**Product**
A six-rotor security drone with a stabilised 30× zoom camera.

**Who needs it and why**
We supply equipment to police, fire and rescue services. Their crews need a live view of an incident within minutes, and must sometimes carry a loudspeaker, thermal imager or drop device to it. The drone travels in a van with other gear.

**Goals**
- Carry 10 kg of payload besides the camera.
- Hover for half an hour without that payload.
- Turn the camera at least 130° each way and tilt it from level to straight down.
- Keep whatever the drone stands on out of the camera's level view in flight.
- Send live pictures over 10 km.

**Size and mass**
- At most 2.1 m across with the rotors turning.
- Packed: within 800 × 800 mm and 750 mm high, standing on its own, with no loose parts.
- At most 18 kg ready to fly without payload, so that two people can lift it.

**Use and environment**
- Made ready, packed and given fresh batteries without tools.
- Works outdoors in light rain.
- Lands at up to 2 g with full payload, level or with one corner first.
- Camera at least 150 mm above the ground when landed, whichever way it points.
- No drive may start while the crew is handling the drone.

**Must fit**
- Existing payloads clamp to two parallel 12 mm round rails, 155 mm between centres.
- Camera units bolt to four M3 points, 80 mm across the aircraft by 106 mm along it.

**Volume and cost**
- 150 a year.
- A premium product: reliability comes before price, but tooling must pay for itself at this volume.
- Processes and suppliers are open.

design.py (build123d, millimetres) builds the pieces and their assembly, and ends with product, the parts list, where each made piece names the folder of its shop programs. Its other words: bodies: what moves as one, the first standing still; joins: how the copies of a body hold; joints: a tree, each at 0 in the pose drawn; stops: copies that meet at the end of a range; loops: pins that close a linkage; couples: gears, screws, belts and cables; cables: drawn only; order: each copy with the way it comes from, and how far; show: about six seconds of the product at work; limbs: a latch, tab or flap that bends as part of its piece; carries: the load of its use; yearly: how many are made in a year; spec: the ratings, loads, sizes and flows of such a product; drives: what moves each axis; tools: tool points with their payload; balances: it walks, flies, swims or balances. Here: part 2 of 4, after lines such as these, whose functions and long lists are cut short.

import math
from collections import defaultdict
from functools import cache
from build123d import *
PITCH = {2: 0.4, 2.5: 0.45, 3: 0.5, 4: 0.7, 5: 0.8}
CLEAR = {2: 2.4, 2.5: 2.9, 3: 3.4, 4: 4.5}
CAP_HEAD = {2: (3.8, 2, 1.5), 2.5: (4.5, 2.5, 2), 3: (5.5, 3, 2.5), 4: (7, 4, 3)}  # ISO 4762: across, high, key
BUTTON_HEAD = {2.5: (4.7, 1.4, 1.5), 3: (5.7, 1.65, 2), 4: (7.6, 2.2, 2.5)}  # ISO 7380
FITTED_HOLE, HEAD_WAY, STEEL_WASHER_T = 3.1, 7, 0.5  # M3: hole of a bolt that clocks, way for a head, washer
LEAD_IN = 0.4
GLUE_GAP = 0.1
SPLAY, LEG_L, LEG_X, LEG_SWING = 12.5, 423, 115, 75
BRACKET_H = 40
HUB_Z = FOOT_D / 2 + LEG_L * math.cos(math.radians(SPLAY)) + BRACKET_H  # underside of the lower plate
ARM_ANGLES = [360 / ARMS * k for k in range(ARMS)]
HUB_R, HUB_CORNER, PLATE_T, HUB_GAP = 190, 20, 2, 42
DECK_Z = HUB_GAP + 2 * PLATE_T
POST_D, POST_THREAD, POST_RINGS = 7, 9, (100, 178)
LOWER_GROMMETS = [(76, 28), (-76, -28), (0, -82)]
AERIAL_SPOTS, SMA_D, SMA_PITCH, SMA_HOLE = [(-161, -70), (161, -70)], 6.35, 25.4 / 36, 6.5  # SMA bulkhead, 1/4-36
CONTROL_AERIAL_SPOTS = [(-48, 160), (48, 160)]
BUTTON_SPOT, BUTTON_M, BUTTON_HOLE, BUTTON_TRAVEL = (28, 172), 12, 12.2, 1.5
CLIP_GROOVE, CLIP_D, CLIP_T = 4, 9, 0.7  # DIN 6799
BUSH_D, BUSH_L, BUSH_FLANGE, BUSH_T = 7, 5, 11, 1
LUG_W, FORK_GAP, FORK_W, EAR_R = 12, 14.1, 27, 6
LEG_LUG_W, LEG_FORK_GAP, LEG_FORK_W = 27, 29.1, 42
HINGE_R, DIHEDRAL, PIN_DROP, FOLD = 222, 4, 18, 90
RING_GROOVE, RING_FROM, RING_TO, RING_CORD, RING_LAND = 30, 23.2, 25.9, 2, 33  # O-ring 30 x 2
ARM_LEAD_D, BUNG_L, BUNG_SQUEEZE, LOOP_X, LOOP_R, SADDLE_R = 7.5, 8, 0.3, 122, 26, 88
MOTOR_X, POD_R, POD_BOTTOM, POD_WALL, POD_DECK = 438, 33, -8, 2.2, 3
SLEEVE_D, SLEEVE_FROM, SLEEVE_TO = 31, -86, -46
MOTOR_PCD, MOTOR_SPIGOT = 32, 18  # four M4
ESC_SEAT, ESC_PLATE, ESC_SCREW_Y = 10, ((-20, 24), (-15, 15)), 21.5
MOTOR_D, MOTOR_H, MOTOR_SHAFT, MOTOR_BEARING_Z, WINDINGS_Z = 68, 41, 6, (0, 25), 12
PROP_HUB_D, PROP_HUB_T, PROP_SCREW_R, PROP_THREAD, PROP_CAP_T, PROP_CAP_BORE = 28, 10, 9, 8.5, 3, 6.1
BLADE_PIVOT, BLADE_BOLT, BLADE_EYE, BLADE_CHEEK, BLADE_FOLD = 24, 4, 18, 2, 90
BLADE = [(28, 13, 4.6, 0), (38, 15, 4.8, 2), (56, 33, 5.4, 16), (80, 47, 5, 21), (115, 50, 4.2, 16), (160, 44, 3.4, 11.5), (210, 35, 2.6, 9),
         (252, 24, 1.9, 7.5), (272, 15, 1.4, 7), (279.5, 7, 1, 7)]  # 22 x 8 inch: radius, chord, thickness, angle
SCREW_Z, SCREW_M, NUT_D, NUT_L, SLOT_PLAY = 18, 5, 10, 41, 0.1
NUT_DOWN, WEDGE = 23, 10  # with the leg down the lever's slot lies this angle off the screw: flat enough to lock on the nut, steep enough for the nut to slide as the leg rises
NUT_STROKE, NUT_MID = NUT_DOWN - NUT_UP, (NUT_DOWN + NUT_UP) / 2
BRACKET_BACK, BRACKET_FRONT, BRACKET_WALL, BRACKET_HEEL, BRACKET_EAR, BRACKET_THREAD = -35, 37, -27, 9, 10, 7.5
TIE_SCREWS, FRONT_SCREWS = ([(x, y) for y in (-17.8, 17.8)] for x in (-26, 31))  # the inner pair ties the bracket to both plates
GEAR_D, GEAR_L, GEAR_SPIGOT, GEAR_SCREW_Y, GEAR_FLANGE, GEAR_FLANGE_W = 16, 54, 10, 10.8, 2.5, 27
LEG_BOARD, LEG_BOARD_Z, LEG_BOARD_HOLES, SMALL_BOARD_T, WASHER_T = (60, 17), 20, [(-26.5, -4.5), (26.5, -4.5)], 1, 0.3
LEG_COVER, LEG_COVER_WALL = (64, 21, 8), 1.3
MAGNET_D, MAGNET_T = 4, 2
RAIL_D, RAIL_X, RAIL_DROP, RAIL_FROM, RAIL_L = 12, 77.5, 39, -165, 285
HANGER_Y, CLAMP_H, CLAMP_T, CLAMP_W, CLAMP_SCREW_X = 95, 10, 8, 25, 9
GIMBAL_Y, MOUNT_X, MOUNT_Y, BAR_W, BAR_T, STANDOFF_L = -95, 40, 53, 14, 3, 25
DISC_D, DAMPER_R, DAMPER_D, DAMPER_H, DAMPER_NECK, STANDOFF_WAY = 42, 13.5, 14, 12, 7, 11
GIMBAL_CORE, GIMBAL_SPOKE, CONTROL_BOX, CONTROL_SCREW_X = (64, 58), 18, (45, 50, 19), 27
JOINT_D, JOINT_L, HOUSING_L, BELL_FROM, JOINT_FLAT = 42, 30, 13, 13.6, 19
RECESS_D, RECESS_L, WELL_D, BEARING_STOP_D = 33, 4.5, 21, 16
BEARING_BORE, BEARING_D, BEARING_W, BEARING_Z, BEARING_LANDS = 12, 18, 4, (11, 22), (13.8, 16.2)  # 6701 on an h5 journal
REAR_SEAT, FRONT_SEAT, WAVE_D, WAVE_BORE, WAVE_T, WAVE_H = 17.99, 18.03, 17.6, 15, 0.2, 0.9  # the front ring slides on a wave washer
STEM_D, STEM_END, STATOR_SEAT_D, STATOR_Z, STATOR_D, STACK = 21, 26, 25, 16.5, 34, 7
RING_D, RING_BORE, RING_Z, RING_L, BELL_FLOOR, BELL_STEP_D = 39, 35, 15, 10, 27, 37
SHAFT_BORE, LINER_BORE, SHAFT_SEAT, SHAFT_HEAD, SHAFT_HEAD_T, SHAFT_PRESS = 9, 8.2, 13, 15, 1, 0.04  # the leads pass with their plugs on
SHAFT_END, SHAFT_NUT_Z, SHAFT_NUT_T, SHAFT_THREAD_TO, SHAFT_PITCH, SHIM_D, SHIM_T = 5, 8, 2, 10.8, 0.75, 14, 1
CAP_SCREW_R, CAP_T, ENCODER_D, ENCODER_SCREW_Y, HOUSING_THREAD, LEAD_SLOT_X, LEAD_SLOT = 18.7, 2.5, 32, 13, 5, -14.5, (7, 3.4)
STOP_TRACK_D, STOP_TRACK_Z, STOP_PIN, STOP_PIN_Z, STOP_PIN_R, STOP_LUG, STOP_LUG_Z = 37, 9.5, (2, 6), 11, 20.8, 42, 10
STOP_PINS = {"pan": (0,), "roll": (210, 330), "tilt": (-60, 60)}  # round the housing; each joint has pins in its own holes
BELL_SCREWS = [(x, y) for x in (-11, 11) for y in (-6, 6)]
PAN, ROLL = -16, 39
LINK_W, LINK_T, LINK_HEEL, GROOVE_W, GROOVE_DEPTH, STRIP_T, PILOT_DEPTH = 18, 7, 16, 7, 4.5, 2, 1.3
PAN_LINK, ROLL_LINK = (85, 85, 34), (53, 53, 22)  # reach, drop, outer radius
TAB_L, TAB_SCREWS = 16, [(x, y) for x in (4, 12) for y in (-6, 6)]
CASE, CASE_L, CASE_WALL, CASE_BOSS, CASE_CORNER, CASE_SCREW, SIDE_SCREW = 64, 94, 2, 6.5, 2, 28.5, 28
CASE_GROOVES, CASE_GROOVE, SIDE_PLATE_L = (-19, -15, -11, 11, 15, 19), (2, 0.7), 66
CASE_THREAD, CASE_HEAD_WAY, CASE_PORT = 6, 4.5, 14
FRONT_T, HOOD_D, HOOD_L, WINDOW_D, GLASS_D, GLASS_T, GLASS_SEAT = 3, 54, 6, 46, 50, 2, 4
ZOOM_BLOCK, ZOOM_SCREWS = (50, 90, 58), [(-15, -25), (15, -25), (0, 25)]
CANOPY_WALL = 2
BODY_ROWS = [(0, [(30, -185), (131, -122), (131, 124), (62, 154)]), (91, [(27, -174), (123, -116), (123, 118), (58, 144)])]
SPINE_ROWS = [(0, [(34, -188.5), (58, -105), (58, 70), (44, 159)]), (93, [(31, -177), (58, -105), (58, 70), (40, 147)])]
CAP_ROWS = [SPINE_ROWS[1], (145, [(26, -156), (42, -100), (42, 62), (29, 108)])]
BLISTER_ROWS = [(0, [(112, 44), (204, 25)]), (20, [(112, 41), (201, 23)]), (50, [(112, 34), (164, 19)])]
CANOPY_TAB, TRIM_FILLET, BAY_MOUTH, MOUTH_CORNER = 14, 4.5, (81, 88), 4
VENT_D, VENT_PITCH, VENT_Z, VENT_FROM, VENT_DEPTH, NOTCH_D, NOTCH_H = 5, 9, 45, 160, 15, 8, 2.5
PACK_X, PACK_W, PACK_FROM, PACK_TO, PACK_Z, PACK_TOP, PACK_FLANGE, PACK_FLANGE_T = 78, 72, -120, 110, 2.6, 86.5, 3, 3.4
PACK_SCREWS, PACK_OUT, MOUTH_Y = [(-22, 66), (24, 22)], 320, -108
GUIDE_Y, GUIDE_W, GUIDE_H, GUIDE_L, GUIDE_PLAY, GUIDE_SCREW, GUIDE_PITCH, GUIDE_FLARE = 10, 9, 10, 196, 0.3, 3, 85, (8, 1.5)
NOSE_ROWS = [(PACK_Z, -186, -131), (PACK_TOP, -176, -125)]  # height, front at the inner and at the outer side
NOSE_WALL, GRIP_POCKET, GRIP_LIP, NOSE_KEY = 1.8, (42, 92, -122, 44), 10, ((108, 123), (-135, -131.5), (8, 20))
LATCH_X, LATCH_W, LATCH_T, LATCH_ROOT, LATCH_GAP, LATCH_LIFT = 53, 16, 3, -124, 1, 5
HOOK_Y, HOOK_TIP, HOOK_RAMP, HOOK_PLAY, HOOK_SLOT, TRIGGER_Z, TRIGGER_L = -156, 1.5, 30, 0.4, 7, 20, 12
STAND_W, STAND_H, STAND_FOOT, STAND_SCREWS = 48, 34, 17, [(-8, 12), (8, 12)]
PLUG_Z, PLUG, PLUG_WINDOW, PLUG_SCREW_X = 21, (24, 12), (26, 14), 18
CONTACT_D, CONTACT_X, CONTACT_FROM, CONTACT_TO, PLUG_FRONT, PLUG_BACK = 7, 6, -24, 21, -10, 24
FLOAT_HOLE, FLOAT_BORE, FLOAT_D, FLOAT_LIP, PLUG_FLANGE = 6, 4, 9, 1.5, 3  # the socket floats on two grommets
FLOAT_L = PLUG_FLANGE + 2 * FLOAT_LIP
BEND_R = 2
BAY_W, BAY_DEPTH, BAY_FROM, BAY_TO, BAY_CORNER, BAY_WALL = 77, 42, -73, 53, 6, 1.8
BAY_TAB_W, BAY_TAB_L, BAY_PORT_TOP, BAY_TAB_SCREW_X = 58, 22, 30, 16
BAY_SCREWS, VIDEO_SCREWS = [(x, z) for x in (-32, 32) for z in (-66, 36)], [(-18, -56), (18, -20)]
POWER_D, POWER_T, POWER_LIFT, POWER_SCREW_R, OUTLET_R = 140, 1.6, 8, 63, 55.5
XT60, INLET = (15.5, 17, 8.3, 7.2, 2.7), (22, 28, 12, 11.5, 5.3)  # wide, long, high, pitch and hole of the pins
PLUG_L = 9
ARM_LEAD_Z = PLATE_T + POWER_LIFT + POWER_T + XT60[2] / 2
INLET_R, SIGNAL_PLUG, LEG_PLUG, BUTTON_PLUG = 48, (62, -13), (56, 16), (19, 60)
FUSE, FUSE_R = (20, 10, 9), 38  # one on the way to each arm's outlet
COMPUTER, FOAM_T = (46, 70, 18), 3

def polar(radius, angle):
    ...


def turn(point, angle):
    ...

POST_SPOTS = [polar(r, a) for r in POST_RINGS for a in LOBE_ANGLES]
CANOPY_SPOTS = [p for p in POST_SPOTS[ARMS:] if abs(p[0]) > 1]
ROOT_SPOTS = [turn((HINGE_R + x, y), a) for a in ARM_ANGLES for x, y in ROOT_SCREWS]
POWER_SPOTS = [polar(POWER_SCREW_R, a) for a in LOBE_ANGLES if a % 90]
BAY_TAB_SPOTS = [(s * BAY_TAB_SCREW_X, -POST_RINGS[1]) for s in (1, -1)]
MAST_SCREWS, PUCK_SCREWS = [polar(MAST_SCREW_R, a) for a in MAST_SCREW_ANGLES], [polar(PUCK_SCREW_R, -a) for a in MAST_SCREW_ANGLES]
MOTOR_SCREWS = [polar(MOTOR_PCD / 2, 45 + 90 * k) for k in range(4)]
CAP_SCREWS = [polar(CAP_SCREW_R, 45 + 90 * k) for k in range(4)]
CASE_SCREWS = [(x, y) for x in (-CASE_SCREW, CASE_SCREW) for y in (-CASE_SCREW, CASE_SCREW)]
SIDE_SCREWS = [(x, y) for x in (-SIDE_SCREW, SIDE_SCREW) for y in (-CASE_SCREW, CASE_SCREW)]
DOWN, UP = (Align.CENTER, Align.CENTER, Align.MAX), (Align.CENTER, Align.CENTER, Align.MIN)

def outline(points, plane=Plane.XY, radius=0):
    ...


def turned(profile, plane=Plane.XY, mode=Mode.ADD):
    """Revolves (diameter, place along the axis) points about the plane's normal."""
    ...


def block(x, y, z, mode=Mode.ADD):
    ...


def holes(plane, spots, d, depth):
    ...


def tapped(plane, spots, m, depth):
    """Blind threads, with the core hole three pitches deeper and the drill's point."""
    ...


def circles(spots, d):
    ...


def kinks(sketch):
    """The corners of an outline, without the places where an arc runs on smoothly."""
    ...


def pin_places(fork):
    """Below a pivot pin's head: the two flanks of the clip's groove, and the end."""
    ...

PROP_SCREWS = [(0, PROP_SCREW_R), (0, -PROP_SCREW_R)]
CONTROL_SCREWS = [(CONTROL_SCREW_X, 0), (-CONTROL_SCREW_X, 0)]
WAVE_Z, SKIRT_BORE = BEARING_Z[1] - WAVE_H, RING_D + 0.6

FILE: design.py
HOUSING_PROFILE = [(JOINT_D, 0), (JOINT_D, STOP_TRACK_Z), (STOP_TRACK_D, STOP_TRACK_Z), (STOP_TRACK_D, HOUSING_L), (STATOR_SEAT_D, HOUSING_L), (STATOR_SEAT_D, STATOR_Z),
                   (STEM_D - 0.05, STATOR_Z), (STEM_D - 0.05, STEM_END - 0.3), (STEM_D - 0.65, STEM_END)]
HOUSING_INSIDE = [(BEARING_D + 0.6, STEM_END), (FRONT_SEAT, STEM_END - 0.3), (FRONT_SEAT, WAVE_Z), (BEARING_STOP_D, WAVE_Z),
                  (BEARING_STOP_D, BEARING_Z[0] + BEARING_W), (REAR_SEAT, BEARING_Z[0] + BEARING_W), (REAR_SEAT, BEARING_Z[0] + 0.3), (BEARING_D + 0.6, BEARING_Z[0]),
                  (WELL_D, BEARING_Z[0]), (WELL_D, RECESS_L), (RECESS_D, RECESS_L), (RECESS_D, 0)]
BELL_PROFILE = [(JOINT_D, STOP_LUG_Z), (JOINT_D, JOINT_L - 0.8), (JOINT_D - 1.6, JOINT_L)]
BELL_INSIDE = [(SHAFT_SEAT, JOINT_L), (SHAFT_SEAT, BELL_FLOOR), (BELL_STEP_D, BELL_FLOOR), (BELL_STEP_D, RING_Z + RING_L), (RING_D, RING_Z + RING_L), (RING_D, BELL_FROM + 0.3),
               (SKIRT_BORE, BELL_FROM), (SKIRT_BORE, STOP_LUG_Z)]
SHAFT_PROFILE = [(BEARING_BORE - 2 * LEAD_IN, SHAFT_END), (BEARING_BORE, SHAFT_END + LEAD_IN), (BEARING_BORE, BELL_FLOOR + 0.1), (SHAFT_SEAT - 0.3, BELL_FLOOR + 0.1),
                 (SHAFT_SEAT + SHAFT_PRESS, BELL_FLOOR + 0.6), (SHAFT_SEAT + SHAFT_PRESS, JOINT_L), (SHAFT_HEAD - 0.05, JOINT_L), (SHAFT_HEAD - 0.05, JOINT_L + SHAFT_HEAD_T)]
ENCODER_SCREWS = [(0, ENCODER_SCREW_Y), (0, -ENCODER_SCREW_Y)]
STOP_HOLES = [a for angles in STOP_PINS.values() for a in angles]
STOP_TAKES = STOP_LUG / 2 + math.degrees(math.asin(STOP_PIN[0] / SKIRT_BORE))  # what lug and pin take of the way to a stop


def make_joint_housing():
    back = Plane((0, 0, 0), (1, 0, 0), (0, 0, -1))
    with BuildPart() as housing:
        turned(HOUSING_PROFILE + HOUSING_INSIDE)
        block((JOINT_FLAT, JOINT_D), (-JOINT_D, JOINT_D), (0, HOUSING_L), Mode.SUBTRACT)  # the arm butts here
        block((0, JOINT_D), (-GROOVE_W / 2, GROOVE_W / 2), (0, GROOVE_DEPTH), Mode.SUBTRACT)  # way in for the leads
        tapped(back, CAP_SCREWS, 2, HOUSING_THREAD)
        tapped(back.offset(-RECESS_L), ENCODER_SCREWS, 2, HOUSING_THREAD)
        with BuildSketch(Plane.XY.offset(HOUSING_L)):  # the stator's lead passes with its plug on
            with Locations((LEAD_SLOT_X, 0)):
                SlotOverall(*LEAD_SLOT, rotation=90)
        extrude(amount=RECESS_L - HOUSING_L, mode=Mode.SUBTRACT)
        for angle in STOP_HOLES:
            holes(Plane((*polar(STOP_PIN_R, angle), STOP_PIN_Z), z_dir=(*polar(1, angle), 0)), [(0, 0)], *STOP_PIN)
    return housing.part


def make_joint_bell():
    with BuildPart() as bell:
        turned(BELL_PROFILE + BELL_INSIDE)
        with BuildSketch(Plane.XY.offset(BELL_FROM)):  # leaves one lug of the skirt, which meets the housing's stop pins
            Circle(JOINT_D)
            Polygon((0, 0), polar(JOINT_D, 180 - STOP_LUG / 2), polar(JOINT_D, 180 + STOP_LUG / 2), align=None, mode=Mode.SUBTRACT)
        extrude(amount=STOP_LUG_Z - BELL_FROM, mode=Mode.SUBTRACT)
        holes(Plane.XY.offset(JOINT_L), BELL_SCREWS, 2, JOINT_L - BELL_FLOOR)
    return bell.part


def make_joint_shaft():
    with BuildPart() as shaft:  # the nut draws the bell square against its head, which is the pilot for the next link
        turned([(SHAFT_BORE, SHAFT_END), *SHAFT_PROFILE, (SHAFT_BORE, JOINT_L + SHAFT_HEAD_T)])
    return shaft.part


def make_encoder_board():
    with BuildPart() as board:
        with BuildSketch():
            Circle(ENCODER_D / 2)
            circles([(0, 0)], LINER_BORE)
            circles(ENCODER_SCREWS, 2.2)
            circles([(-ENCODER_D / 2, 0)], 6)  # the stator's leads come up here
        extrude(amount=SMALL_BOARD_T)
    return board.part


def make_joint_cap():
    """Closes the housing and ties it to the arm."""
    with BuildPart() as cap:
        with BuildSketch():
            Circle(JOINT_D / 2)
            RectangleRounded(JOINT_FLAT + TAB_L, LINK_W, 2, align=(Align.MIN, Align.CENTER))
            circles(CAP_SCREWS + [(JOINT_FLAT + x, y) for x, y in TAB_SCREWS], CLEAR[2])
        extrude(amount=CAP_T)
    return cap.part


def link_side(reach, drop, radius, thickness):
    with BuildSketch(Plane.XZ) as side:
        Polygon((-LINK_HEEL, 0), (-LINK_HEEL, -thickness), (reach - thickness, -thickness), (reach - thickness, -drop), (reach, -drop), (reach, 0), align=None)
        fillet(side.vertices().sort_by_distance((reach, 0, 0))[0], radius)
        fillet(side.vertices().sort_by_distance((reach - thickness, -thickness, 0))[0], radius - thickness)
    return side.sketch


def gimbal_link(reach, drop, radius):
    """An arm from one bell's face round a quarter turn to the next housing, with a groove for the leads along its back."""
    extrude(link_side(reach, drop, radius, LINK_T), LINK_W / 2, both=True)
    extrude(link_side(reach, drop, radius, GROOVE_DEPTH), GROOVE_W / 2, both=True, mode=Mode.SUBTRACT)
    holes(Plane.XY, BELL_SCREWS, CLEAR[2], LINK_T)
    holes(Plane.XY, [(0, 0)], SHAFT_HEAD, PILOT_DEPTH)
    holes(Plane.YZ.offset(reach), [(y, x - drop) for x, y in TAB_SCREWS], 2, LINK_T)


def make_pan_arm():
    with BuildPart() as arm:
        gimbal_link(*PAN_LINK)
    return arm.part


def make_roll_arm():
    with BuildPart() as arm:
        gimbal_link(*ROLL_LINK)
    return arm.part


# Camera: z is the line of sight, y is up

def case_section():
    inner, boss = CASE / 2 - CASE_WALL, CASE / 2 - CASE_BOSS
    with BuildSketch() as section:
        RectangleRounded(CASE, CASE, CASE_CORNER)
        Rectangle(2 * inner, 2 * boss, mode=Mode.SUBTRACT)
        Rectangle(2 * boss, 2 * inner, mode=Mode.SUBTRACT)
        with Locations(*[(x, CASE / 2) for x in CASE_GROOVES]):
            Rectangle(*CASE_GROOVE, align=(Align.CENTER, Align.MAX), mode=Mode.SUBTRACT)
    return section.sketch


def make_camera_case():
    side, floor = Plane((CASE / 2, 0, 0), (0, 0, -1), (1, 0, 0)), Plane((0, -CASE / 2, 0), (1, 0, 0), (0, -1, 0))
    with BuildPart() as case:
        extrude(case_section(), CASE_L / 2, both=True)
        for end in (Plane.XY, Plane.YX):
            tapped(end.offset(CASE_L / 2), CASE_SCREWS, 2, CASE_THREAD)
        holes(side, SIDE_SCREWS, 2, CASE_BOSS)
        holes(side, BELL_SCREWS, CASE_HEAD_WAY, CASE_WALL)  # room for the heads of the bell's screws
        holes(side, [(0, 0)], CASE_PORT, CASE_WALL)
        holes(floor, ZOOM_SCREWS, CLEAR[2.5], CASE_WALL)
    return case.part


def make_side_plate():
    with BuildPart() as plate:
        with BuildSketch():
            RectangleRounded(SIDE_PLATE_L, CASE, 3)
            circles(SIDE_SCREWS + BELL_SCREWS, CLEAR[2])
            circles([(0, 0)], SHAFT_HEAD + 0.1)
        extrude(amount=CAP_T)
    return plate.part


def make_back_plate():
    with BuildPart() as plate:
        with BuildSketch():
            RectangleRounded(CASE, CASE, CASE_CORNER)
            circles(CASE_SCREWS, CLEAR[2])
        extrude(amount=CAP_T)
    return plate.part


def make_front_plate():
    with BuildPart() as plate:
        with BuildSketch():
            RectangleRounded(CASE, CASE, CASE_CORNER)
            circles(CASE_SCREWS, CLEAR[2])
        extrude(amount=FRONT_T)
        Cylinder(HOOD_D / 2, FRONT_T + HOOD_L, align=UP)
        face = Plane.XY.offset(FRONT_T + HOOD_L)
        holes(face, [(0, 0)], WINDOW_D, FRONT_T + HOOD_L)
        holes(face, [(0, 0)], GLASS_D + 2 * GLUE_GAP, GLASS_SEAT)
    return plate.part



def shell_body(rows, corner, crown, wall=0.0):
    """A body through the rows' outlines with a rounded crown; with wall, the room inside it."""
    sections = []
    for z, half in rows:
        with BuildSketch(Plane.XY.offset(max(z - wall / 3, 0))) as section:
            Polygon(*half, *[(-x, y) for x, y in half[::-1]], align=None)
            fillet(section.vertices(), corner)
            if wall:
                offset(amount=-wall)
        sections.append(section.sketch)
    with BuildPart() as body:
        loft(sections, ruled=True)
        if wall:
            split(bisect_by=Plane.XY.offset(rows[-1][0] - wall), keep=Keep.BOTTOM)
        fillet(body.faces().sort_by(Axis.Z)[-1].edges(), crown - wall)
    return body.part


def canopy_bodies(wall):
    """The shoulders over the batteries, the spine with its raised cap, and the fairings over the side arms' roots."""
    blisters = [(z, [(x, -y), (x, y)]) for z, (_, (x, y)) in BLISTER_ROWS]
    return [shell_body(BODY_ROWS, 14, 7, wall), shell_body(SPINE_ROWS + CAP_ROWS[1:], 16, 8, wall), shell_body(blisters, 12, 7, wall)]


def canopy_flange():
    """What trimming leaves of the formed sheet's rim: four tabs for the screws."""
    with BuildSketch() as flange:
        for body in canopy_bodies(0):
            add(body.faces().sort_by(Axis.Z)[0])
        with Locations(*[(x - math.copysign(CANOPY_TAB, x), y) for x, y in CANOPY_SPOTS]):
            SlotCenterToCenter(2 * CANOPY_TAB, CANOPY_TAB)
        fillet(kinks(flange.sketch_local), TRIM_FILLET)
    return flange.sketch


VENT_SPOTS = [(VENT_PITCH * i, VENT_Z + VENT_PITCH * k) for i in range(-2, 3) for k in range(-2, 3)]
NOTCH_SPOTS = [p for p in ROOT_SPOTS if p[1] > PACK_TO]


def make_canopy():
    with BuildPart() as canopy:
        add(canopy_bodies(0))
        extrude(canopy_flange(), CANOPY_WALL)
        add(canopy_bodies(CANOPY_WALL), mode=Mode.SUBTRACT)
        with BuildSketch(Plane.XZ.offset(-MOUTH_Y)):  # mouths of the battery bays
            with Locations((PACK_X, BAY_MOUTH[1]), (-PACK_X, BAY_MOUTH[1])):
                RectangleRounded(BAY_MOUTH[0], 2 * BAY_MOUTH[1], MOUTH_CORNER, align=(Align.CENTER, Align.MAX))
        extrude(amount=HUB_R, mode=Mode.SUBTRACT)
        holes(Plane((0, VENT_FROM, 0), (-1, 0, 0), (0, 1, 0)), VENT_SPOTS, VENT_D, VENT_DEPTH)  # vents in the tail
        holes(Plane.XY.offset(CANOPY_WALL), CANOPY_SPOTS, CLEAR[3], CANOPY_WALL)
        holes(Plane.XY.offset(NOTCH_H), NOTCH_SPOTS, NOTCH_D, NOTCH_H)  # clears the screw heads
    return canopy.part


def nose_body(wall):
    inner, outer = PACK_X - PACK_W / 2 - PACK_FLANGE + wall, PACK_X + PACK_W / 2 + PACK_FLANGE - wall
    with BuildPart() as body:
        loft([outline([(inner, PACK_FROM), (inner, a + 2 * wall), (outer, b + 0.6 * wall), (outer, PACK_FROM)], Plane.XY.offset(z + way * wall))
              for (z, a, b), way in zip(NOSE_ROWS, (1, -1))], ruled=True)
        fillet([e for e in body.edges() if e.center().Y < PACK_FROM - 1 and e.center().Z > PACK_Z + 3], 3.5 - wall)
    return body.part


def latch_side():
    """A spring tongue in the nose's floor, with a ramped hook below and a trigger above."""
    top, ramp = PACK_Z + LATCH_T, (PACK_Z + PLATE_T) / math.tan(math.radians(HOOK_RAMP))
    return outline([(LATCH_ROOT, PACK_Z), (LATCH_ROOT, top), (HOOK_Y, top), (HOOK_Y, TRIGGER_Z + LATCH_T), (HOOK_Y - TRIGGER_L, TRIGGER_Z + LATCH_T), (HOOK_Y - TRIGGER_L, TRIGGER_Z),
                    (HOOK_Y - LATCH_T, TRIGGER_Z), (HOOK_Y - LATCH_T, PACK_Z), (HOOK_Y, PACK_Z), (HOOK_Y, -PLATE_T), (HOOK_Y + HOOK_TIP, -PLATE_T),
                    (HOOK_Y + HOOK_TIP + ramp, PACK_Z)], Plane.YZ.offset(LATCH_X))


def battery_nose():
    """The swept black front of the right battery, with a pocket for the fingers and the latch that clicks into the deck."""
    left, right, back, top = GRIP_POCKET
    rear, slot = Plane((PACK_X, PACK_FROM, 0), (1, 0, 0), (0, -1, 0)), LATCH_W / 2 + LATCH_GAP
    with BuildPart() as hollow:  # behind the front wall, for the fingers to pull on
        block((left, right), (back, -HUB_R), (top, top + GRIP_LIP))
        add(nose_body(NOSE_WALL), mode=Mode.INTERSECT)
    with BuildPart() as nose:
        add(nose_body(0))
        block(*NOSE_KEY)  # in the wrong bay it meets the canopy long before the contacts touch
        add(nose_body(NOSE_WALL), mode=Mode.SUBTRACT)
        with BuildPart():
            block((left - NOSE_WALL, right + NOSE_WALL), (PACK_FROM, -HUB_R), (PACK_Z, top + GRIP_LIP + NOSE_WALL))
            with Locations(rear), Locations(*PACK_SCREWS):
                Cylinder(5, HUB_R, align=UP)
            add(nose_body(0), mode=Mode.INTERSECT)
        block((left, right), (back, -HUB_R), (PACK_Z + LATCH_T, top), Mode.SUBTRACT)
        add(hollow.part, mode=Mode.SUBTRACT)
        block((LATCH_X - slot, LATCH_X + slot), (LATCH_ROOT, -HUB_R), (PACK_Z, PACK_Z + LATCH_T), Mode.SUBTRACT)
        extrude(latch_side(), LATCH_W / 2, both=True)
        holes(rear.offset(3), PACK_SCREWS, CLEAR[3], 3)
        holes(rear.offset(HUB_R), PACK_SCREWS, HEAD_WAY, HUB_R - 3)
    return nose.part


def make_right_battery_nose():
    return battery_nose()


def make_left_battery_nose():
    with BuildPart() as nose:
        add(mirror(battery_nose(), Plane.YZ, mode=Mode.PRIVATE))
    return nose.part


GUIDE_SCREWS = [(k * GUIDE_PITCH, -GUIDE_SCREW) for k in (-1, 0, 1)]


def make_battery_guide():
    (long, wide), end, roof = GUIDE_FLARE, GUIDE_L / 2, PACK_Z + PACK_FLANGE_T + 2 * GUIDE_PLAY
    half = [(end - long, PACK_Z), (end, PACK_Z - wide), (end, roof + wide), (end - long, roof)]
    with BuildPart() as guide:  # the battery's foot flange slides in its groove, which flares at both ends
        block((-end, end), (-GUIDE_W, 0), (0, GUIDE_H))
        extrude(outline(half + [(-x, z) for x, z in half[::-1]], Plane.XZ.offset(GUIDE_W)), -PACK_FLANGE, mode=Mode.SUBTRACT)
        for s in (1, -1):  # the upper lip leads the case in from aside
            lead = [(s * (end - long), -GUIDE_W), (s * end, -GUIDE_W), (s * end, PACK_FLANGE - GUIDE_W)]
            extrude(outline(lead, Plane.XY.offset(roof)), GUIDE_H, dir=(0, 0, 1), mode=Mode.SUBTRACT)
        holes(Plane.XY.offset(GUIDE_H), GUIDE_SCREWS, 3, GUIDE_H)
    return guide.part


def bent_flange(width, height, way):
    """A flange that rises with its outer face on y = 0, from a sheet that lies toward way."""
    outer = BEND_R + PLATE_T
    with BuildSketch(Plane.YZ) as section:
        with Locations((way * outer, outer)):
            Circle(outer)
            Circle(BEND_R, mode=Mode.SUBTRACT)
        add(outline([(0, 0), (way * outer, 0), (way * outer, outer), (0, outer)]), mode=Mode.INTERSECT)
        add(outline([(0, outer), (way * PLATE_T, outer), (way * PLATE_T, height), (0, height)]))
    extrude(section.sketch, width / 2, both=True)


PLUG_SCREWS = [(PLUG_SCREW_X, PLUG_Z), (-PLUG_SCREW_X, PLUG_Z)]


def make_socket_stand():
    with BuildPart() as stand:
        block((-STAND_W / 2, STAND_W / 2), (BEND_R + PLATE_T, STAND_FOOT), (0, PLATE_T))
        bent_flange(STAND_W, STAND_H, 1)
        block((-PLUG_WINDOW[0] / 2, PLUG_WINDOW[0] / 2), (0, PLATE_T), (PLUG_Z - PLUG_WINDOW[1] / 2, PLUG_Z + PLUG_WINDOW[1] / 2), Mode.SUBTRACT)
        holes(Plane.XZ, PLUG_SCREWS, CLEAR[3], PLATE_T)
        holes(Plane.XY.offset(PLATE_T), STAND_SCREWS, CLEAR[3], PLATE_T)
    return stand.part


def bay_outline(inset=0.0):
    with BuildSketch() as sketch:
        with Locations((0, (BAY_FROM + BAY_TO) / 2)):
            RectangleRounded(BAY_W - 2 * inset, BAY_TO - BAY_FROM - 2 * inset, BAY_CORNER - inset)
    return sketch.sketch


BAY_TAB_Z = PLATE_T + HUB_R - POST_RINGS[1]


def make_bay_back():
    """Back of the nose bay and heat spreader of the video transmitter; its tab goes under the lower plate."""
    root = -BEND_R - PLATE_T
    with BuildPart() as back:
        extrude(bay_outline(), PLATE_T)
        block((-BAY_TAB_W / 2 - PLATE_T, BAY_TAB_W / 2 + PLATE_T), (root, BAY_PORT_TOP), (0, PLATE_T), Mode.SUBTRACT)
        bent_flange(BAY_TAB_W, BAY_TAB_L + PLATE_T, -1)
        face = Plane.XY.offset(PLATE_T)
        holes(face, BAY_SCREWS + VIDEO_SCREWS, CLEAR[3], PLATE_T)
        holes(Plane.XZ.offset(PLATE_T), [(x, BAY_TAB_Z) for x, _ in BAY_TAB_SPOTS], CLEAR[3], PLATE_T)
        holes(Plane.XZ.offset(PLATE_T), [(0, BAY_TAB_Z)], HEAD_WAY, PLATE_T)
    return back.part


def make_bay_cover():
    with BuildPart() as cover:
        extrude(bay_outline(), -BAY_DEPTH)
        fillet(cover.edges().group_by(Axis.Z)[0], 4)
        extrude(bay_outline(BAY_WALL), BAY_WALL - BAY_DEPTH, mode=Mode.SUBTRACT)
        with Locations(*BAY_SCREWS):
            Cylinder(3.6, BAY_DEPTH - BAY_WALL, align=DOWN)
        holes(Plane.XY, BAY_SCREWS, 2.3, 11)
        with BuildSketch(Plane.YZ):  # cooling slots through both sides
            with Locations((-36, -BAY_DEPTH / 2)), GridLocations(8, 0, 6, 1):
                SlotOverall(20, 3, rotation=90)
        extrude(amount=BAY_W, both=True, mode=Mode.SUBTRACT)
    return cover.part


def make_power_board():
    with BuildPart() as board:
        with BuildSketch():
            Circle(POWER_D / 2)
            circles(POWER_SPOTS, 3.2)
            circles([turn((OUTLET_R, s * XT60[3] / 2), a) for a in ARM_ANGLES for s in (1, -1)], XT60[4])
            circles([(s * INLET[3] / 2, INLET_R) for s in (1, -1)], INLET[4])
        extrude(amount=POWER_T)
    return board.part


# Bought parts

@cache
def screw(m, length, head="cap"):
    across, high, key = (CAP_HEAD if head == "cap" else BUTTON_HEAD)[m]
    crown = [(across, 0.9 * high), (0.91 * across, high)] if head == "cap" else [(across, 0.15 * high), (0.91 * across, 0.4 * high), (0.72 * across, 0.78 * high), (0.45 * across, high)]
    with BuildPart() as part:
        turned([(0, -length), (0.76 * m, -length), (m, 0.12 * m - length), (m, 0), (across, 0), *crown, (0, high)])
        with BuildSketch(Plane.XY.offset(high)):
            RegularPolygon(key / 2, 6, major_radius=False)
        extrude(amount=-0.55 * high, mode=Mode.SUBTRACT)
    return part.part


def make_tapping_screw():
    with BuildPart() as part:
        turned([(0, -9.5), (0.6, -9.5), (2.9, -7.2), (2.9, 0), (5.5, 0), (5.5, 1.4), (3.6, 2.4), (0, 2.4)])
    return part.part


def ring(bore, d, length):
    with BuildPart() as part:
        turned([(bore, 0), (d, 0), (d, length), (bore, length)])
    return part.part


def nut(m, flats, high, collar=0.0):
    with BuildPart() as part:
        with BuildSketch():
            RegularPolygon(flats / 2, 6, major_radius=False)
        extrude(amount=high)
        if collar:
            turned([(0, high), (0.95 * flats, high), (0.8 * flats, collar), (0, collar)])
        holes(Plane.XY.offset(high + collar), [(0, 0)], m, high + collar)
    return part.part


def make_hub_tie():
    with BuildPart() as part:
        with BuildSketch():
            RegularPolygon(2.75, 6, major_radius=False)
        extrude(amount=HUB_GAP)
        turned([(0, -8), (2.4, -8), (3, -7.7), (3, 0), (0, 0)])
        holes(Plane.XY.offset(HUB_GAP), [(0, 0)], 3, POST_THREAD)
    return part.part


def spring_pin(d, length):
    wall = d / 5
    with BuildPart() as part:
        turned([(d - 2 * wall, 0), (d - wall, 0), (d, -wall), (d, wall - length), (d - wall, -length), (d - 2 * wall, -length)])
        block((-0.06 * d, 0.06 * d), (0, d), (0, -length), Mode.SUBTRACT)
    return part.part


def make_wave_washer():
    rise = (WAVE_H - WAVE_T) / 2
    rims = [Edge.make_spline([(*polar(d / 2, a), rise + rise * math.cos(math.radians(3 * a))) for a in range(0, 360, 10)], periodic=True) for d in (WAVE_BORE, WAVE_D)]
    with BuildPart() as part:
        extrude(Face.make_surface_from_curves(*rims), WAVE_T, dir=(0, 0, 1))
    return part.part


def make_lead_saddle():
    high = ARM_LEAD_Z - PLATE_T
    with BuildPart() as part:
        cased((14, 14, 1.5), 2)
        block((-2.5, 2.5), (-2.5, 2.5), (0, high))
        turned([(0, -2.5), (ARM_LEAD_D + 2.4, -2.5), (ARM_LEAD_D + 2.4, 2.5), (0, 2.5)], Plane((0, 0, high), z_dir=(1, 0, 0)))
        holes(Plane.YZ.offset(2.5), [(0, high)], ARM_LEAD_D, 5)
    return part.part


def flanged_bush(bore, d, length, flange):
    with BuildPart() as part:
        turned([(bore, BUSH_T), (flange, BUSH_T), (flange, 0), (d, 0), (d, 1.5 - length), (d - 0.5, BUSH_T - length), (bore, BUSH_T - length)])
    return part.part


def groove_strip(reach, drop, radius):
    """Closes an arm's groove over the leads, flush, between the bell and the next joint's cap"""
    with BuildPart() as part:
        extrude(link_side(reach, drop, radius, STRIP_T), (GROOVE_W - GLUE_GAP) / 2, both=True)
        block((JOINT_D / 2 + 1, reach), (-GROOVE_W, GROOVE_W), (TAB_L + 1 - drop, 0), Mode.INTERSECT)
    return part.part


def e_clip(groove, d):
    gap = 0.42 * groove
    with BuildPart() as part:
        with BuildSketch():
            Circle(d / 2)
            Circle(groove / 2, mode=Mode.SUBTRACT)
            Polygon((0, -gap), (0.3 * groove, -gap), (d, -groove), (d, groove), (0.3 * groove, gap), (0, gap), align=None, mode=Mode.SUBTRACT)
        extrude(amount=CLIP_T)
    return part.part


def make_o_ring():
    with BuildPart() as part:
        Torus((RING_GROOVE + RING_CORD) / 2, RING_CORD / 2)
    return part.part


def grommet(hole, bore, d, lip, panel):
    with BuildPart() as part:
        with Locations((0, 0, 0), (0, 0, -panel - lip)):
            Cylinder(d / 2, lip, align=UP)
        fillet(part.edges(), 0.4 * lip)
        Cylinder(hole / 2, panel, align=DOWN)
        holes(Plane.XY.offset(lip), [(0, 0)], bore, panel + 2 * lip)
    return part.part


def make_damper():
    with BuildPart() as part:
        with Locations((0, 0, DAMPER_H / 2)):
            Sphere(DAMPER_D / 2)
        block((-DAMPER_D, DAMPER_D), (-DAMPER_D, DAMPER_D), (0, DAMPER_H), Mode.INTERSECT)
        for end in (Plane.YX, Plane.XY.offset(DAMPER_H)):
            turned([(0, -2), (10, -2), (10, 0), (DAMPER_NECK, 0), (DAMPER_NECK, PLATE_T), (9.5, PLATE_T), (8, PLATE_T + 1.8), (0, PLATE_T + 1.8)], end)
        holes(Plane.XY.offset(2 * DAMPER_H), [(0, 0)], 4, 3 * DAMPER_H)
    return part.part


def make_bearing_outer():
    inner, outer = BEARING_LANDS
    with BuildPart() as part:
        turned([(outer, 0), (BEARING_D, 0), (BEARING_D, BEARING_W), (outer, BEARING_W), (outer, BEARING_W - 0.3), (inner, BEARING_W - 0.3), (inner, 0.3), (outer, 0.3)])
    return part.part


def make_magnet():
    with BuildPart() as part:
        Cylinder(MAGNET_D / 2, MAGNET_T, align=UP)
    return part.part


def make_lamp():
    with BuildPart() as part:
        turned([(0, 0), (5.8, 0), (5.8, 1), (5, 1), (5, 6.1), (0, 6.1)])
        with Locations((0, 0, 6.1)):
            Sphere(2.5)
        block((-1.5, 1.5), (-0.25, 0.25), (-4, 0))
    return part.part


def make_push_button():
    with BuildPart() as part:
        turned([(0, -18), (BUTTON_M - 2, -18), (BUTTON_M - 2, -12), (BUTTON_M, -12), (BUTTON_M, 0), (14, 0), (14, 0.7), (12.4, 1.5), (9.2, 1.5), (9.2, -2.6), (0, -2.6)])
        with Locations((2.5, 0, -18), (-2.5, 0, -18)):  # solder tabs
            Box(0.5, 2.2, 5, align=DOWN)
    return part.part


def make_button_plunger():
    with BuildPart() as part:
        turned([(0, -1), (9, -1), (9, 1.55), (8.5, 1.8), (0, 1.8)])
    return part.part


def make_button_nut():
    with BuildPart() as part:
        with BuildSketch(Plane.XY.offset(-PLATE_T)):
            RegularPolygon(7, 6, major_radius=False)
            Circle(BUTTON_M / 2 + 0.04, mode=Mode.SUBTRACT)
        extrude(amount=-3)
    return part.part


def wound_stator(bore, yoke, d, stack, slots, overhang):
    """Laminations with a coil on each tooth, from z = 0 up."""
    tooth, coil = math.pi * yoke / slots * 0.45, math.pi * (yoke + 1) / slots * 0.9
    with BuildPart() as part:
        with BuildSketch():
            Circle(d / 2)
            Circle(d / 2 - 1, mode=Mode.SUBTRACT)
            with PolarLocations(d / 2, slots, 180 / slots):
                Rectangle(3, 1.4, mode=Mode.SUBTRACT)
            with PolarLocations((yoke + d) / 4 - 0.5, slots):
                Rectangle((d - yoke) / 2, tooth)
            Circle(yoke / 2)
            Circle(bore / 2, mode=Mode.SUBTRACT)
        extrude(amount=stack)
        with Locations((0, 0, stack / 2)), PolarLocations((yoke + d) / 4 - 0.4, slots):
            Box((d - yoke) / 2 - 2, coil, stack + 2 * overhang)
    return part.part


def make_motor_base():
    with BuildPart() as part:
        turned([(15, -2), (MOTOR_SPIGOT - 0.05, -2), (MOTOR_SPIGOT - 0.05, 0), (MOTOR_D - 6, 0), (MOTOR_D - 2, 3), (MOTOR_D - 2, 7.5), (MOTOR_D - 5, 7.5), (MOTOR_D - 7, 3), (40, 3), (40, 7),
                (24, 7), (24, WINDINGS_Z), (20, WINDINGS_Z), (20, 30), (15, 30), (15, MOTOR_BEARING_Z[1]), (13, MOTOR_BEARING_Z[1]), (13, 5), (15, 5)])
        holes(Plane.XY.offset(7), MOTOR_SCREWS, 4, 7)
    return part.part


def make_motor_bell():
    with BuildPart() as part:
        turned([(MOTOR_D - 3, 8.5), (MOTOR_D, 8.5), (MOTOR_D, 33), (MOTOR_D - 5, 36), (PROP_HUB_D + 2, 38), (PROP_HUB_D, MOTOR_H), (MOTOR_SHAFT, MOTOR_H), (MOTOR_SHAFT, MOTOR_H + 12),
                (0, MOTOR_H + 12), (0, -1), (8, -1), (8, 0), (MOTOR_SHAFT, 0), (MOTOR_SHAFT, 30), (8, 30), (8, 32), (PROP_HUB_D, 32), (PROP_HUB_D + 2, 35), (MOTOR_D - 6, 33.5), (MOTOR_D - 3, 31)])
        for k in range(6):  # cooling windows between the spokes
            window = [polar(r, 60 * k + a) for r, a in ((17, -19), (29.5, -23), (30, 0), (29.5, 23), (17, 19))]
            extrude(outline(window, Plane.XY.offset(32.5), 1.5), 8, mode=Mode.SUBTRACT)
        with Locations((0, 0, 21)), PolarLocations(MOTOR_D / 2 - 1.9, 28):  # magnets
            Box(1.6, 5.6, 19)
        holes(Plane.XY.offset(MOTOR_H), PROP_SCREWS, 3, PROP_THREAD)
    return part.part

def aerofoil(radius, chord, thickness, angle, hand):
    """A cambered section at that radius, its nose toward hand * y and raised by the angle."""
    shape = [(0.58, 0.08), (0.25, 0.5), (-0.15, 0.68), (-0.36, 0.42), (-0.42, 0), (-0.34, -0.28), (-0.1, -0.3), (0.25, -0.15), (0.58, -0.08)]
    points = [Vector(radius, -u * chord, v * thickness).rotate(Axis.X, angle) for u, v in shape]
    points = [Vector(p.X, hand * p.Y, p.Z + PROP_HUB_T / 2 - 0.6) for p in points]
    return Face(Wire([Edge.make_spline(points, parameters=list(range(len(points)))), Edge.make_line(points[-1], points[0])]))


def propeller_blade(hand):
    """It folds about the bolt through its eye."""
    with BuildPart() as part:
        loft([aerofoil(*row, hand) for row in BLADE])
        with Locations((BLADE_PIVOT, 0, BLADE_CHEEK)):
            Cylinder(BLADE_EYE / 2, PROP_HUB_T - 2 * BLADE_CHEEK, align=UP)
        holes(Plane.XY.offset(PROP_HUB_T), [(BLADE_PIVOT, 0)], BLADE_BOLT + 0.1, PROP_HUB_T)
    return part.part


def make_propeller_hub():
    """Two cheeks, between which each blade's bolt squeezes its friction washers."""
    with BuildPart() as part:
        for z in (0, PROP_HUB_T - BLADE_CHEEK):
            with BuildSketch(Plane.XY.offset(z)):
                SlotCenterToCenter(2 * BLADE_PIVOT, BLADE_EYE)
            extrude(amount=BLADE_CHEEK)
        Cylinder(PROP_HUB_D / 2, PROP_HUB_T, align=UP)
        for x in (BLADE_PIVOT, -BLADE_PIVOT):
            turned([(0, 0), (BLADE_BOLT, 0), (BLADE_BOLT, PROP_HUB_T), (7.6, PROP_HUB_T), (7, PROP_HUB_T + 1), (4, PROP_HUB_T + 2.2), (0, PROP_HUB_T + 2.2)], Plane((x, 0, 0)))
        holes(Plane.XY.offset(PROP_HUB_T), [(0, 0)], MOTOR_SHAFT + 0.05, PROP_HUB_T)
        holes(Plane.XY.offset(PROP_HUB_T), PROP_SCREWS, 3.2, PROP_HUB_T)
    return part.part


def make_gap_pad():
    """Leads the speed controller's heat into the pod's deck; 3 thick, it is drawn as squeezed."""
    thick = SLEEVE_D / 2 - POD_DECK - ESC_SEAT
    with BuildPart() as part:
        block(*ESC_PLATE, (0, thick))
        for x, y in MOTOR_SCREWS:  # notches for the motor's screws
            block((x - 4.2, x + 4.2), (y - math.copysign(4.2, y), 2 * y), (0, thick), Mode.SUBTRACT)
        holes(Plane.XY.offset(thick), [(0, 0)], MOTOR_SPIGOT - 6, thick)
    return part.part


def make_speed_controller():
    with BuildPart() as part:
        block(*ESC_PLATE, (-1.5, 0))  # heat plate with its ears
        with BuildSketch():
            SlotCenterToCenter(2 * ESC_SCREW_Y, 5.6, rotation=90)
        extrude(amount=-1.5)
        block((-18, 22), (-13, 13), (-3, -1.5))  # transistors
        block(*ESC_PLATE, (-4.6, -3))  # board
        block((8, 18), (-5, 5), (-6, -4.6))
        block((-20, -15), (-12, 12), (-12, -4.6))  # terminals
        for y in (-7, 7):  # capacitors
            turned([(0, -12), (9, -12), (9, 5), (0, 5)], Plane((0, y, -8.9), (0, 1, 0), (1, 0, 0)))
        holes(Plane.XY, [(0, ESC_SCREW_Y), (0, -ESC_SCREW_Y)], CLEAR[2.5], 1.5)
    return part.part


def make_gear_motor():
    with BuildPart() as part:  # its spigot holds the lead screw's thrust bearing
        turned([(0, -GEAR_L), (GEAR_D - 2, -GEAR_L), (GEAR_D - 0.6, 1 - GEAR_L), (GEAR_D - 0.6, -24), (GEAR_D, -24), (GEAR_D, 0), (GEAR_SPIGOT - 0.05, 0), (GEAR_SPIGOT - 0.05, 6), (4, 6), (4, 0), (0, 0)])
        with BuildSketch():
            RectangleRounded(GEAR_FLANGE_W, GEAR_D + 2, 4)
            circles([(GEAR_SCREW_Y, 0), (-GEAR_SCREW_Y, 0)], CLEAR[2.5])
        extrude(amount=-GEAR_FLANGE)
    return part.part


LEAD_SCREW_END = NUT_DOWN + NUT_D / 2 + 2 - BRACKET_BACK


def make_lead_screw():
    with BuildPart() as part:
        turned([(0, 0), (4, 0), (4, 6), (SCREW_M, 6), (SCREW_M, LEAD_SCREW_END - 0.6), (SCREW_M - 1.2, LEAD_SCREW_END), (0, LEAD_SCREW_END)])
    return part.part


def make_zoom_block():
    wide, long, high = ZOOM_BLOCK
    floor = CASE_WALL - CASE / 2
    with BuildPart() as part:
        block((-wide / 2, wide / 2), (floor, floor + high), (-long / 2, long / 2 - 14))
        turned([(0, 0), (44, 0), (44, long / 2 + 4), (38, long / 2 + 4), (38, long / 2 + 1), (20, long / 2 + 3), (0, long / 2 + 3.5)])
        holes(Plane((0, floor, 0), (1, 0, 0), (0, -1, 0)), ZOOM_SCREWS, 2.5, 5)
    return part.part


def make_window():
    with BuildPart() as part:
        Cylinder(GLASS_D / 2, GLASS_T, align=UP)
    return part.part


def cased(size, radius=3.0):
    """A module's case, standing on z = 0."""
    with BuildSketch() as plan:
        RectangleRounded(*size[:2], radius)
    extrude(plan.sketch, size[2])


def make_gimbal_controller():
    wide, long, high = CONTROL_BOX
    with BuildPart() as part:
        cased((wide, long, high + 3))
        block((-CONTROL_SCREW_X - 4, CONTROL_SCREW_X + 4), (-8, 8), (0, 5))
        block((-18, 18), (-long, long), (0, 3), Mode.SUBTRACT)  # clears the pan motor's screws
        block((-14, 10), (-long / 2, 2 - long / 2), (17, 19), Mode.SUBTRACT)  # card slot
        block((-14, 12), (long / 2 - 2, long / 2), (9, 17), Mode.SUBTRACT)  # control port
        holes(Plane.XY.offset(5), CONTROL_SCREWS, 2.5, 5)
    return part.part


def make_flight_computer():
    wide, long, high = COMPUTER
    with BuildPart() as part:
        cased((wide, long, high - 3), 4)
        cased((wide - 10, wide - 10, high), 4)  # the damped inertial unit
        for y in (-1, 1):
            with Locations((0, y * long / 2, 9)), GridLocations(10, 0, 4, 1):
                Box(8, 3, 4, mode=Mode.SUBTRACT)  # keyed sockets
    return part.part


def make_foam_pad():
    with BuildPart() as part:
        cased((COMPUTER[0] - 4, COMPUTER[1] - 4, FOAM_T))
    return part.part


def module(size):
    with BuildPart() as part:
        cased(size)
        chamfer(part.edges().group_by(Axis.Z)[-1], 1)
    return part.part


def make_satellite_receiver():
    with BuildPart() as part:
        turned([(0, 0), (54, 0), (56, 2), (56, 9), (48, 14), (0, 15)])
        holes(Plane.XY.offset(6), PUCK_SCREWS, 3, 6)
    return part.part


def make_video_transmitter():
    with BuildPart() as part:
        block((-26, 26), (-66, -10), (-16, 0))
        with Locations((0, -38, -16)), GridLocations(0, 6.5, 1, 9):
            Box(52, 2, 9, align=DOWN)
        holes(Plane.XY, VIDEO_SCREWS, 3, 6)
    return part.part


def make_aerial_socket():
    with BuildPart() as part:
        turned([(0, -11), (SMA_D, -11), (SMA_D, 0), (5, 0), (5, 11), (0, 11)])
        with BuildSketch():
            RegularPolygon(4, 6, major_radius=False)
        extrude(amount=2.5)
        block((0, 7), (-2, 2), (6.5, 10.5))  # right-angle cable entry
    return part.part


def aerial(profile):
    with BuildPart() as part:
        turned([(SMA_D, 0), *profile, (0, profile[-1][1]), (0, -7), (SMA_D, -7)])
    return part.part


def make_video_aerial():
    return aerial([(10, 0), (10, -8), (15, -10), (15, -60), (13, -156), (9, -160)])


def make_telemetry_aerial():
    return aerial([(10, 0), (10, -8), (12, -10), (12, -45), (6.5, -217), (4, -220)])


def make_control_aerial():
    return aerial([(10, 0), (10, -8), (9, -10), (7.5, -46), (5, -48)])


def connector(wide, long, high, pitch, hole):
    """A keyed socket that lies on the board, with its plug in it, mouth toward +x."""
    with BuildPart() as part:
        block((-hole, long - hole), (-wide / 2, wide / 2), (0, high))
        chamfer(part.edges().filter_by(Axis.X).group_by(Axis.Y)[-1], high / 3)
        block((long - hole, long - hole + PLUG_L), (1.5 - wide / 2, wide / 2 - 1.5), (0.8, high - 0.8))
        with Locations((0, pitch / 2), (0, -pitch / 2)):
            Cylinder(hole / 2 - 0.15, POWER_T + 1, align=DOWN)
    return part.part


CONTACT_SPOTS = [(CONTACT_X, PLUG_Z), (-CONTACT_X, PLUG_Z)]


def make_battery():
    half = PACK_W / 2
    with BuildPart() as part:
        block((-half, half), (PACK_FROM, PACK_TO), (PACK_Z, PACK_TOP))
        fillet(part.edges().filter_by(Axis.Y).group_by(Axis.Z)[-1], 5)
        block((-half - PACK_FLANGE, half + PACK_FLANGE), (PACK_FROM, PACK_TO), (PACK_Z, PACK_Z + PACK_FLANGE_T))
        chamfer(part.edges().filter_by(Axis.Z).group_by(Axis.Y)[-1].sort_by(SortBy.LENGTH)[:2], PACK_FLANGE - 1)  # finds the guides
        block((-PLUG[0] / 2 - 0.3, PLUG[0] / 2 + 0.3), (PACK_TO + PLUG_FRONT - 1, PACK_TO), (PLUG_Z - PLUG[1] / 2 - 0.3, PLUG_Z + PLUG[1] / 2 + 0.3), Mode.SUBTRACT)
        holes(Plane.XZ.offset(-PACK_TO - CONTACT_FROM + 1), CONTACT_SPOTS, CONTACT_D, -CONTACT_FROM)
        holes(Plane.XZ.offset(3 - PACK_TO), PLUG_SCREWS, HEAD_WAY + 1, 3)  # clears the screw heads, so that the case stops on the stand
        holes(Plane.XZ.offset(-PACK_FROM), [(s * x, z) for x, z in PACK_SCREWS for s in (1, -1)], 3, 7)
    return part.part


def make_battery_socket():
    wide, high = PLUG
    with BuildPart() as part:
        block((-wide / 2, wide / 2), (PLUG_FRONT, PLUG_BACK), (PLUG_Z - high / 2, PLUG_Z + high / 2))
        chamfer(part.faces().sort_by(Axis.Y)[0].edges(), 1)
        block((-STAND_W / 2, STAND_W / 2), (PLATE_T + FLOAT_LIP, PLATE_T + FLOAT_LIP + PLUG_FLANGE), (PLUG_Z - high / 2, PLUG_Z + high / 2))
        holes(Plane.XZ, PLUG_SCREWS, FLOAT_HOLE, PLATE_T + FLOAT_L)
        holes(Plane.XZ.offset(-PLUG_FRONT), CONTACT_SPOTS, CONTACT_D, CONTACT_TO - PLUG_FRONT)
    return part.part


def make_socket_contact():
    with BuildPart() as part:
        turned([(0, CONTACT_FROM), (CONTACT_D - 2, CONTACT_FROM), (CONTACT_D, CONTACT_FROM + 1.5), (CONTACT_D, CONTACT_TO), (0, CONTACT_TO)])
    return part.part


# Where each copy stands, the body that carries it, and the order of assembly

PLACES, BODIES, JOINS, ORDER, JOINTS, DRIVES = defaultdict(list), defaultdict(list), [], [], [], []
STOPS, LOOPS, COUPLES, LIMBS, CABLES = [], [], [], [], []
X, Y, Z, BACK_X, BACK_Y, BACK_Z = (1, 0, 0), (0, 1, 0), (0, 0, 1), (-1, 0, 0), (0, -1, 0), (0, 0, -1)


def point(frame, at=(0, 0, 0)):
    return [round(v, 4) for v in (frame * Pos(*at)).position]


def way(frame, direction):
    return [round(b - a, 6) for a, b in zip(frame.position, (frame * Pos(*direction)).position)]


def facing(at, z, x=None):
    return Location(Plane(origin=at, x_dir=x, z_dir=z))


def spread(frame, spots, z=0.0):
    return [frame * Pos(x, y, z) for x, y in spots]


def under(frame, spots, z=0.0):
    return [at * Rot(180, 0, 0) for at in spread(frame, spots, z)]


def place(piece, body, places):
    first = len(PLACES[piece]) + 1
    PLACES[piece] += places
    BODIES[body] += (names := [f"{piece}-{first + k}" for k in range(len(places))])
    return names


def fit(steps, piece, body, *places, side=Z, travel=40, join=None):
    """Places copies and puts them in from that side of their own frame; join is (copy, how)."""
    names = place(piece, body, places)
    steps.append({"put": names, "from": way(places[0], side), "travel": travel} if steps else {"put": names})
    JOINS.extend([name, *join] for name in names if join)
    return names[0]


def fasten(steps, body, size, places):
    return fit(steps, size, body, *places, travel=int(size.rpartition("x")[2]) + 3)


def install(steps, name, group, frame, side, travel):
    ORDER.append({"group": name, "steps": group})
    steps.append({"put": ["@" + name], "from": way(frame, side), "travel": travel})


def joint(name, kind, on, frame, axis, **more):
    JOINTS.append({"name": name, "type": kind, "on": on, "moves": name, "at": point(frame), "axis": way(frame, axis), **more})


def cable(d, colour, *stations):
    CABLES.append({"d": d, "finish": f"{colour} rubber", "through": [[body, point(frame, at), way(frame, Vector(heading).normalized())] for body, frame, at, heading in stations]})


def cross_bolt(steps, body, size, frame, grip):
    bolt = fasten(steps, body, size, [frame * Pos(0, 0, grip / 2)])
    fit(steps, "Lock nut", body, *under(frame, [(0, 0)], -grip / 2), travel=10)
    return bolt


def bushes(steps, piece, body, pivot, lug, width):
    for side in (Y, BACK_Y):
        fit(steps, piece, body, pivot * facing(Vector(side) * width / 2, side), travel=12, join=(lug, "press"))


def pin(steps, piece, clip, pivot, fork):
    name = fit(steps, piece, "frame", pivot * facing((0, fork / 2, 0), Y), travel=fork + 5)
    fit(steps, clip, "frame", pivot * facing((0, fork / 2 + pin_places(fork)[0] - 0.02, 0), BACK_Y, Z), side=BACK_X, travel=12, join=(name, "snap"))


def key_pin(steps, piece, body, frame, sleeve):
    """Drives a spring pin across a sleeve and its tube."""
    length = int(piece.rpartition("x")[2])
    fit(steps, piece, body, frame * facing((0, length / 2, 0), Y), travel=length + 3, join=(sleeve, "press"))


HUB = Pos(0, 0, HUB_Z)
DECK = HUB * Pos(0, 0, DECK_Z)
ARM_FRAMES = [HUB * Rot(0, 0, a) * Pos(HINGE_R, 0, PLATE_T + EAR_R) * Rot(0, -DIHEDRAL, 0) * Pos(0, 0, PIN_DROP) for a in ARM_ANGLES]
LEG_FRAMES = {side: HUB * Rot(0, 0, a) * Pos(LEG_X, 0, -BRACKET_H) for side, a in (("right", 0), ("left", 180))}
POWER = HUB * Pos(0, 0, PLATE_T + POWER_LIFT)
BAY = HUB * facing((0, -HUB_R - PLATE_T, 0), Y, BACK_X)
MOUNT = HUB * Pos(0, GIMBAL_Y, -RAIL_DROP - CLAMP_H - BAR_T)
GIMBAL = MOUNT * Pos(0, 0, DAMPER_H - STANDOFF_L)
PAN_JOINT = GIMBAL * facing((0, 0, 0), BACK_Z, Y)
PAN_ARM = GIMBAL * Pos(0, 0, -JOINT_L) * Rot(0, 0, 90 + PAN)
ROLL_JOINT = PAN_ARM * facing((PAN_LINK[0], 0, -PAN_LINK[1] - JOINT_FLAT), BACK_X, Z)
ROLL_ARM = ROLL_JOINT * facing((0, 0, JOINT_L), BACK_Z, BACK_Y) * Rot(0, 0, -ROLL)
TILT_JOINT = ROLL_ARM * facing((ROLL_LINK[0], 0, -ROLL_LINK[1] - JOINT_FLAT), BACK_X, Z)
CAMERA = TILT_JOINT * facing((0, 0, JOINT_L + CAP_T + CASE / 2), BACK_X, BACK_Z)
SIDES = {"right": 1, "left": -1}
STEPS = []


def build_lower_hub():
    plate = fit(STEPS, "Lower plate", "frame", HUB)
    fit(STEPS, "Grommet", "frame", *spread(HUB, LOWER_GROMMETS, PLATE_T), travel=10, join=(plate, "snap"))
    for spot, heading in zip(AERIAL_SPOTS + CONTROL_AERIAL_SPOTS, (20, 160, 0, 180)):
        fit(STEPS, "Aerial socket", "frame", HUB * Pos(*spot, PLATE_T) * Rot(0, 0, heading), travel=15)
    fit(STEPS, "Aerial nut", "frame", *under(HUB, AERIAL_SPOTS + CONTROL_AERIAL_SPOTS), travel=12)
    for frame in ARM_FRAMES:
        fit(STEPS, "Arm root", "frame", frame, travel=20)
    fit(STEPS, "Post", "frame", *spread(HUB, POST_SPOTS, PLATE_T))
    fit(STEPS, "Board spacer", "frame", *spread(HUB, POWER_SPOTS, PLATE_T))
    fasten(STEPS, "frame", "Button screw M3x8", under(HUB, ROOT_SPOTS + POST_SPOTS))
    fasten(STEPS, "frame", "Button screw M3x5", under(HUB, POWER_SPOTS))
    steps = []
    board = fit(steps, "Power board", "frame", POWER)
    fit(steps, "Arm connector", "frame", *[POWER * Rot(0, 0, a) * Pos(OUTLET_R, 0, POWER_T) for a in ARM_ANGLES], join=(board, "solder"))
    fit(steps, "Battery connector", "frame", POWER * Rot(0, 0, 90) * Pos(INLET_R, 0, POWER_T), join=(board, "solder"))
    fit(steps, "Arm fuse", "frame", *[POWER * Rot(0, 0, a) * Pos(FUSE_R, 0, POWER_T) for a in ARM_ANGLES], join=(board, "solder"))
    install(STEPS, "power board", steps, HUB, Z, 50)
    fasten(STEPS, "frame", "Button screw M3x5", spread(POWER, POWER_SPOTS, POWER_T))
    fit(STEPS, "Lead saddle", "frame", *[HUB * Rot(0, 0, a) * Pos(SADDLE_R, 0, PLATE_T) for a in ARM_ANGLES], join=(plate, "glue"))


def build_leg_drive(side, frame):
    leg, slide, spindle, steps, lever_steps, nut_steps = f"{side} leg", f"{side} nut", f"{side} lead screw", [], [], []
    axis, trunnion = frame * facing((BRACKET_BACK, 0, SCREW_Z), X, Y), frame * facing((NUT_DOWN, 0, SCREW_Z), Y, X)
    board = frame * facing((NUT_MID, LEG_FORK_W / 2, LEG_BOARD_Z), Y, BACK_X)
    fit(steps, "Leg bracket", "frame", frame)
    lever = fit(lever_steps, "Leg lever", leg, frame * Rot(0, -SPLAY, 0))
    bushes(lever_steps, "Leg bush", leg, frame, lever, LEG_LUG_W)
    install(steps, f"{leg} lever", lever_steps, frame, BACK_Z, 45)
    pin(steps, "Leg pin", "Leg E clip", frame * Rot(0, 0, 180), LEG_FORK_W)
    nut_name = fit(nut_steps, "Trunnion nut", slide, trunnion)
    fit(nut_steps, "Magnet", slide, trunnion * Pos(0, 0, NUT_L / 2 - MAGNET_T), travel=5, join=(nut_name, "glue"))
    install(steps, slide, nut_steps, frame, Y, NUT_L + 4)
    unit = place("Gear motor", "frame", [axis]) + place("Lead screw", spindle, [axis])
    steps.append({"put": unit, "from": way(frame, BACK_X), "travel": LEAD_SCREW_END + 3})
    fasten(steps, "frame", "Cap screw M2.5x8", under(axis, [(GEAR_SCREW_Y, 0), (-GEAR_SCREW_Y, 0)], -GEAR_FLANGE))
    fit(steps, "Nylon washer", "frame", *spread(board, LEG_BOARD_HOLES), travel=5)
    fit(steps, "Leg board", "frame", board * Pos(0, 0, WASHER_T), travel=10)
    fit(steps, "Board cover", "frame", board, travel=10)
    fasten(steps, "frame", "Cap screw M2x12", spread(board, LEG_BOARD_HOLES, LEG_COVER[2]))
    install(STEPS, f"{leg} drive", steps, frame, BACK_Z, 40)
    fasten(STEPS, "frame", "Button screw M3x8", spread(frame, FRONT_SCREWS, BRACKET_H + PLATE_T))
    fit(STEPS, "Hub tie", "frame", *spread(frame, TIE_SCREWS, BRACKET_H + PLATE_T), travel=12)
    joint(leg, "hinge", "frame", frame, BACK_Y, range=[0, LEG_SWING])
    joint(slide, "slide", "frame", trunnion, BACK_X, range=[0, NUT_STROKE])
    joint(spindle, "hinge", "frame", axis, Z)
    STOPS.extend({"joint": slide, "at": end, "between": [nut_name, f"Leg bracket-{len(PLACES['Leg bracket'])}"]} for end in (0, NUT_STROKE))
    LOOPS.append({"type": "slot", "between": [leg, slide], "at": point(trunnion), "axis": way(frame, Y), "along": way(frame * Rot(0, -WEDGE, 0), X)})
    COUPLES.append({"follows": spindle, "drive": slide, "ratio": 360 / PITCH[SCREW_M], "between": [unit[1], nut_name]})
    DRIVES.append({"joint": leg, "by": unit, "rated": 2.5, "peak": 3.2, "speed": 10})  # greased, at the shortest lever; the stroke takes 7.1 s
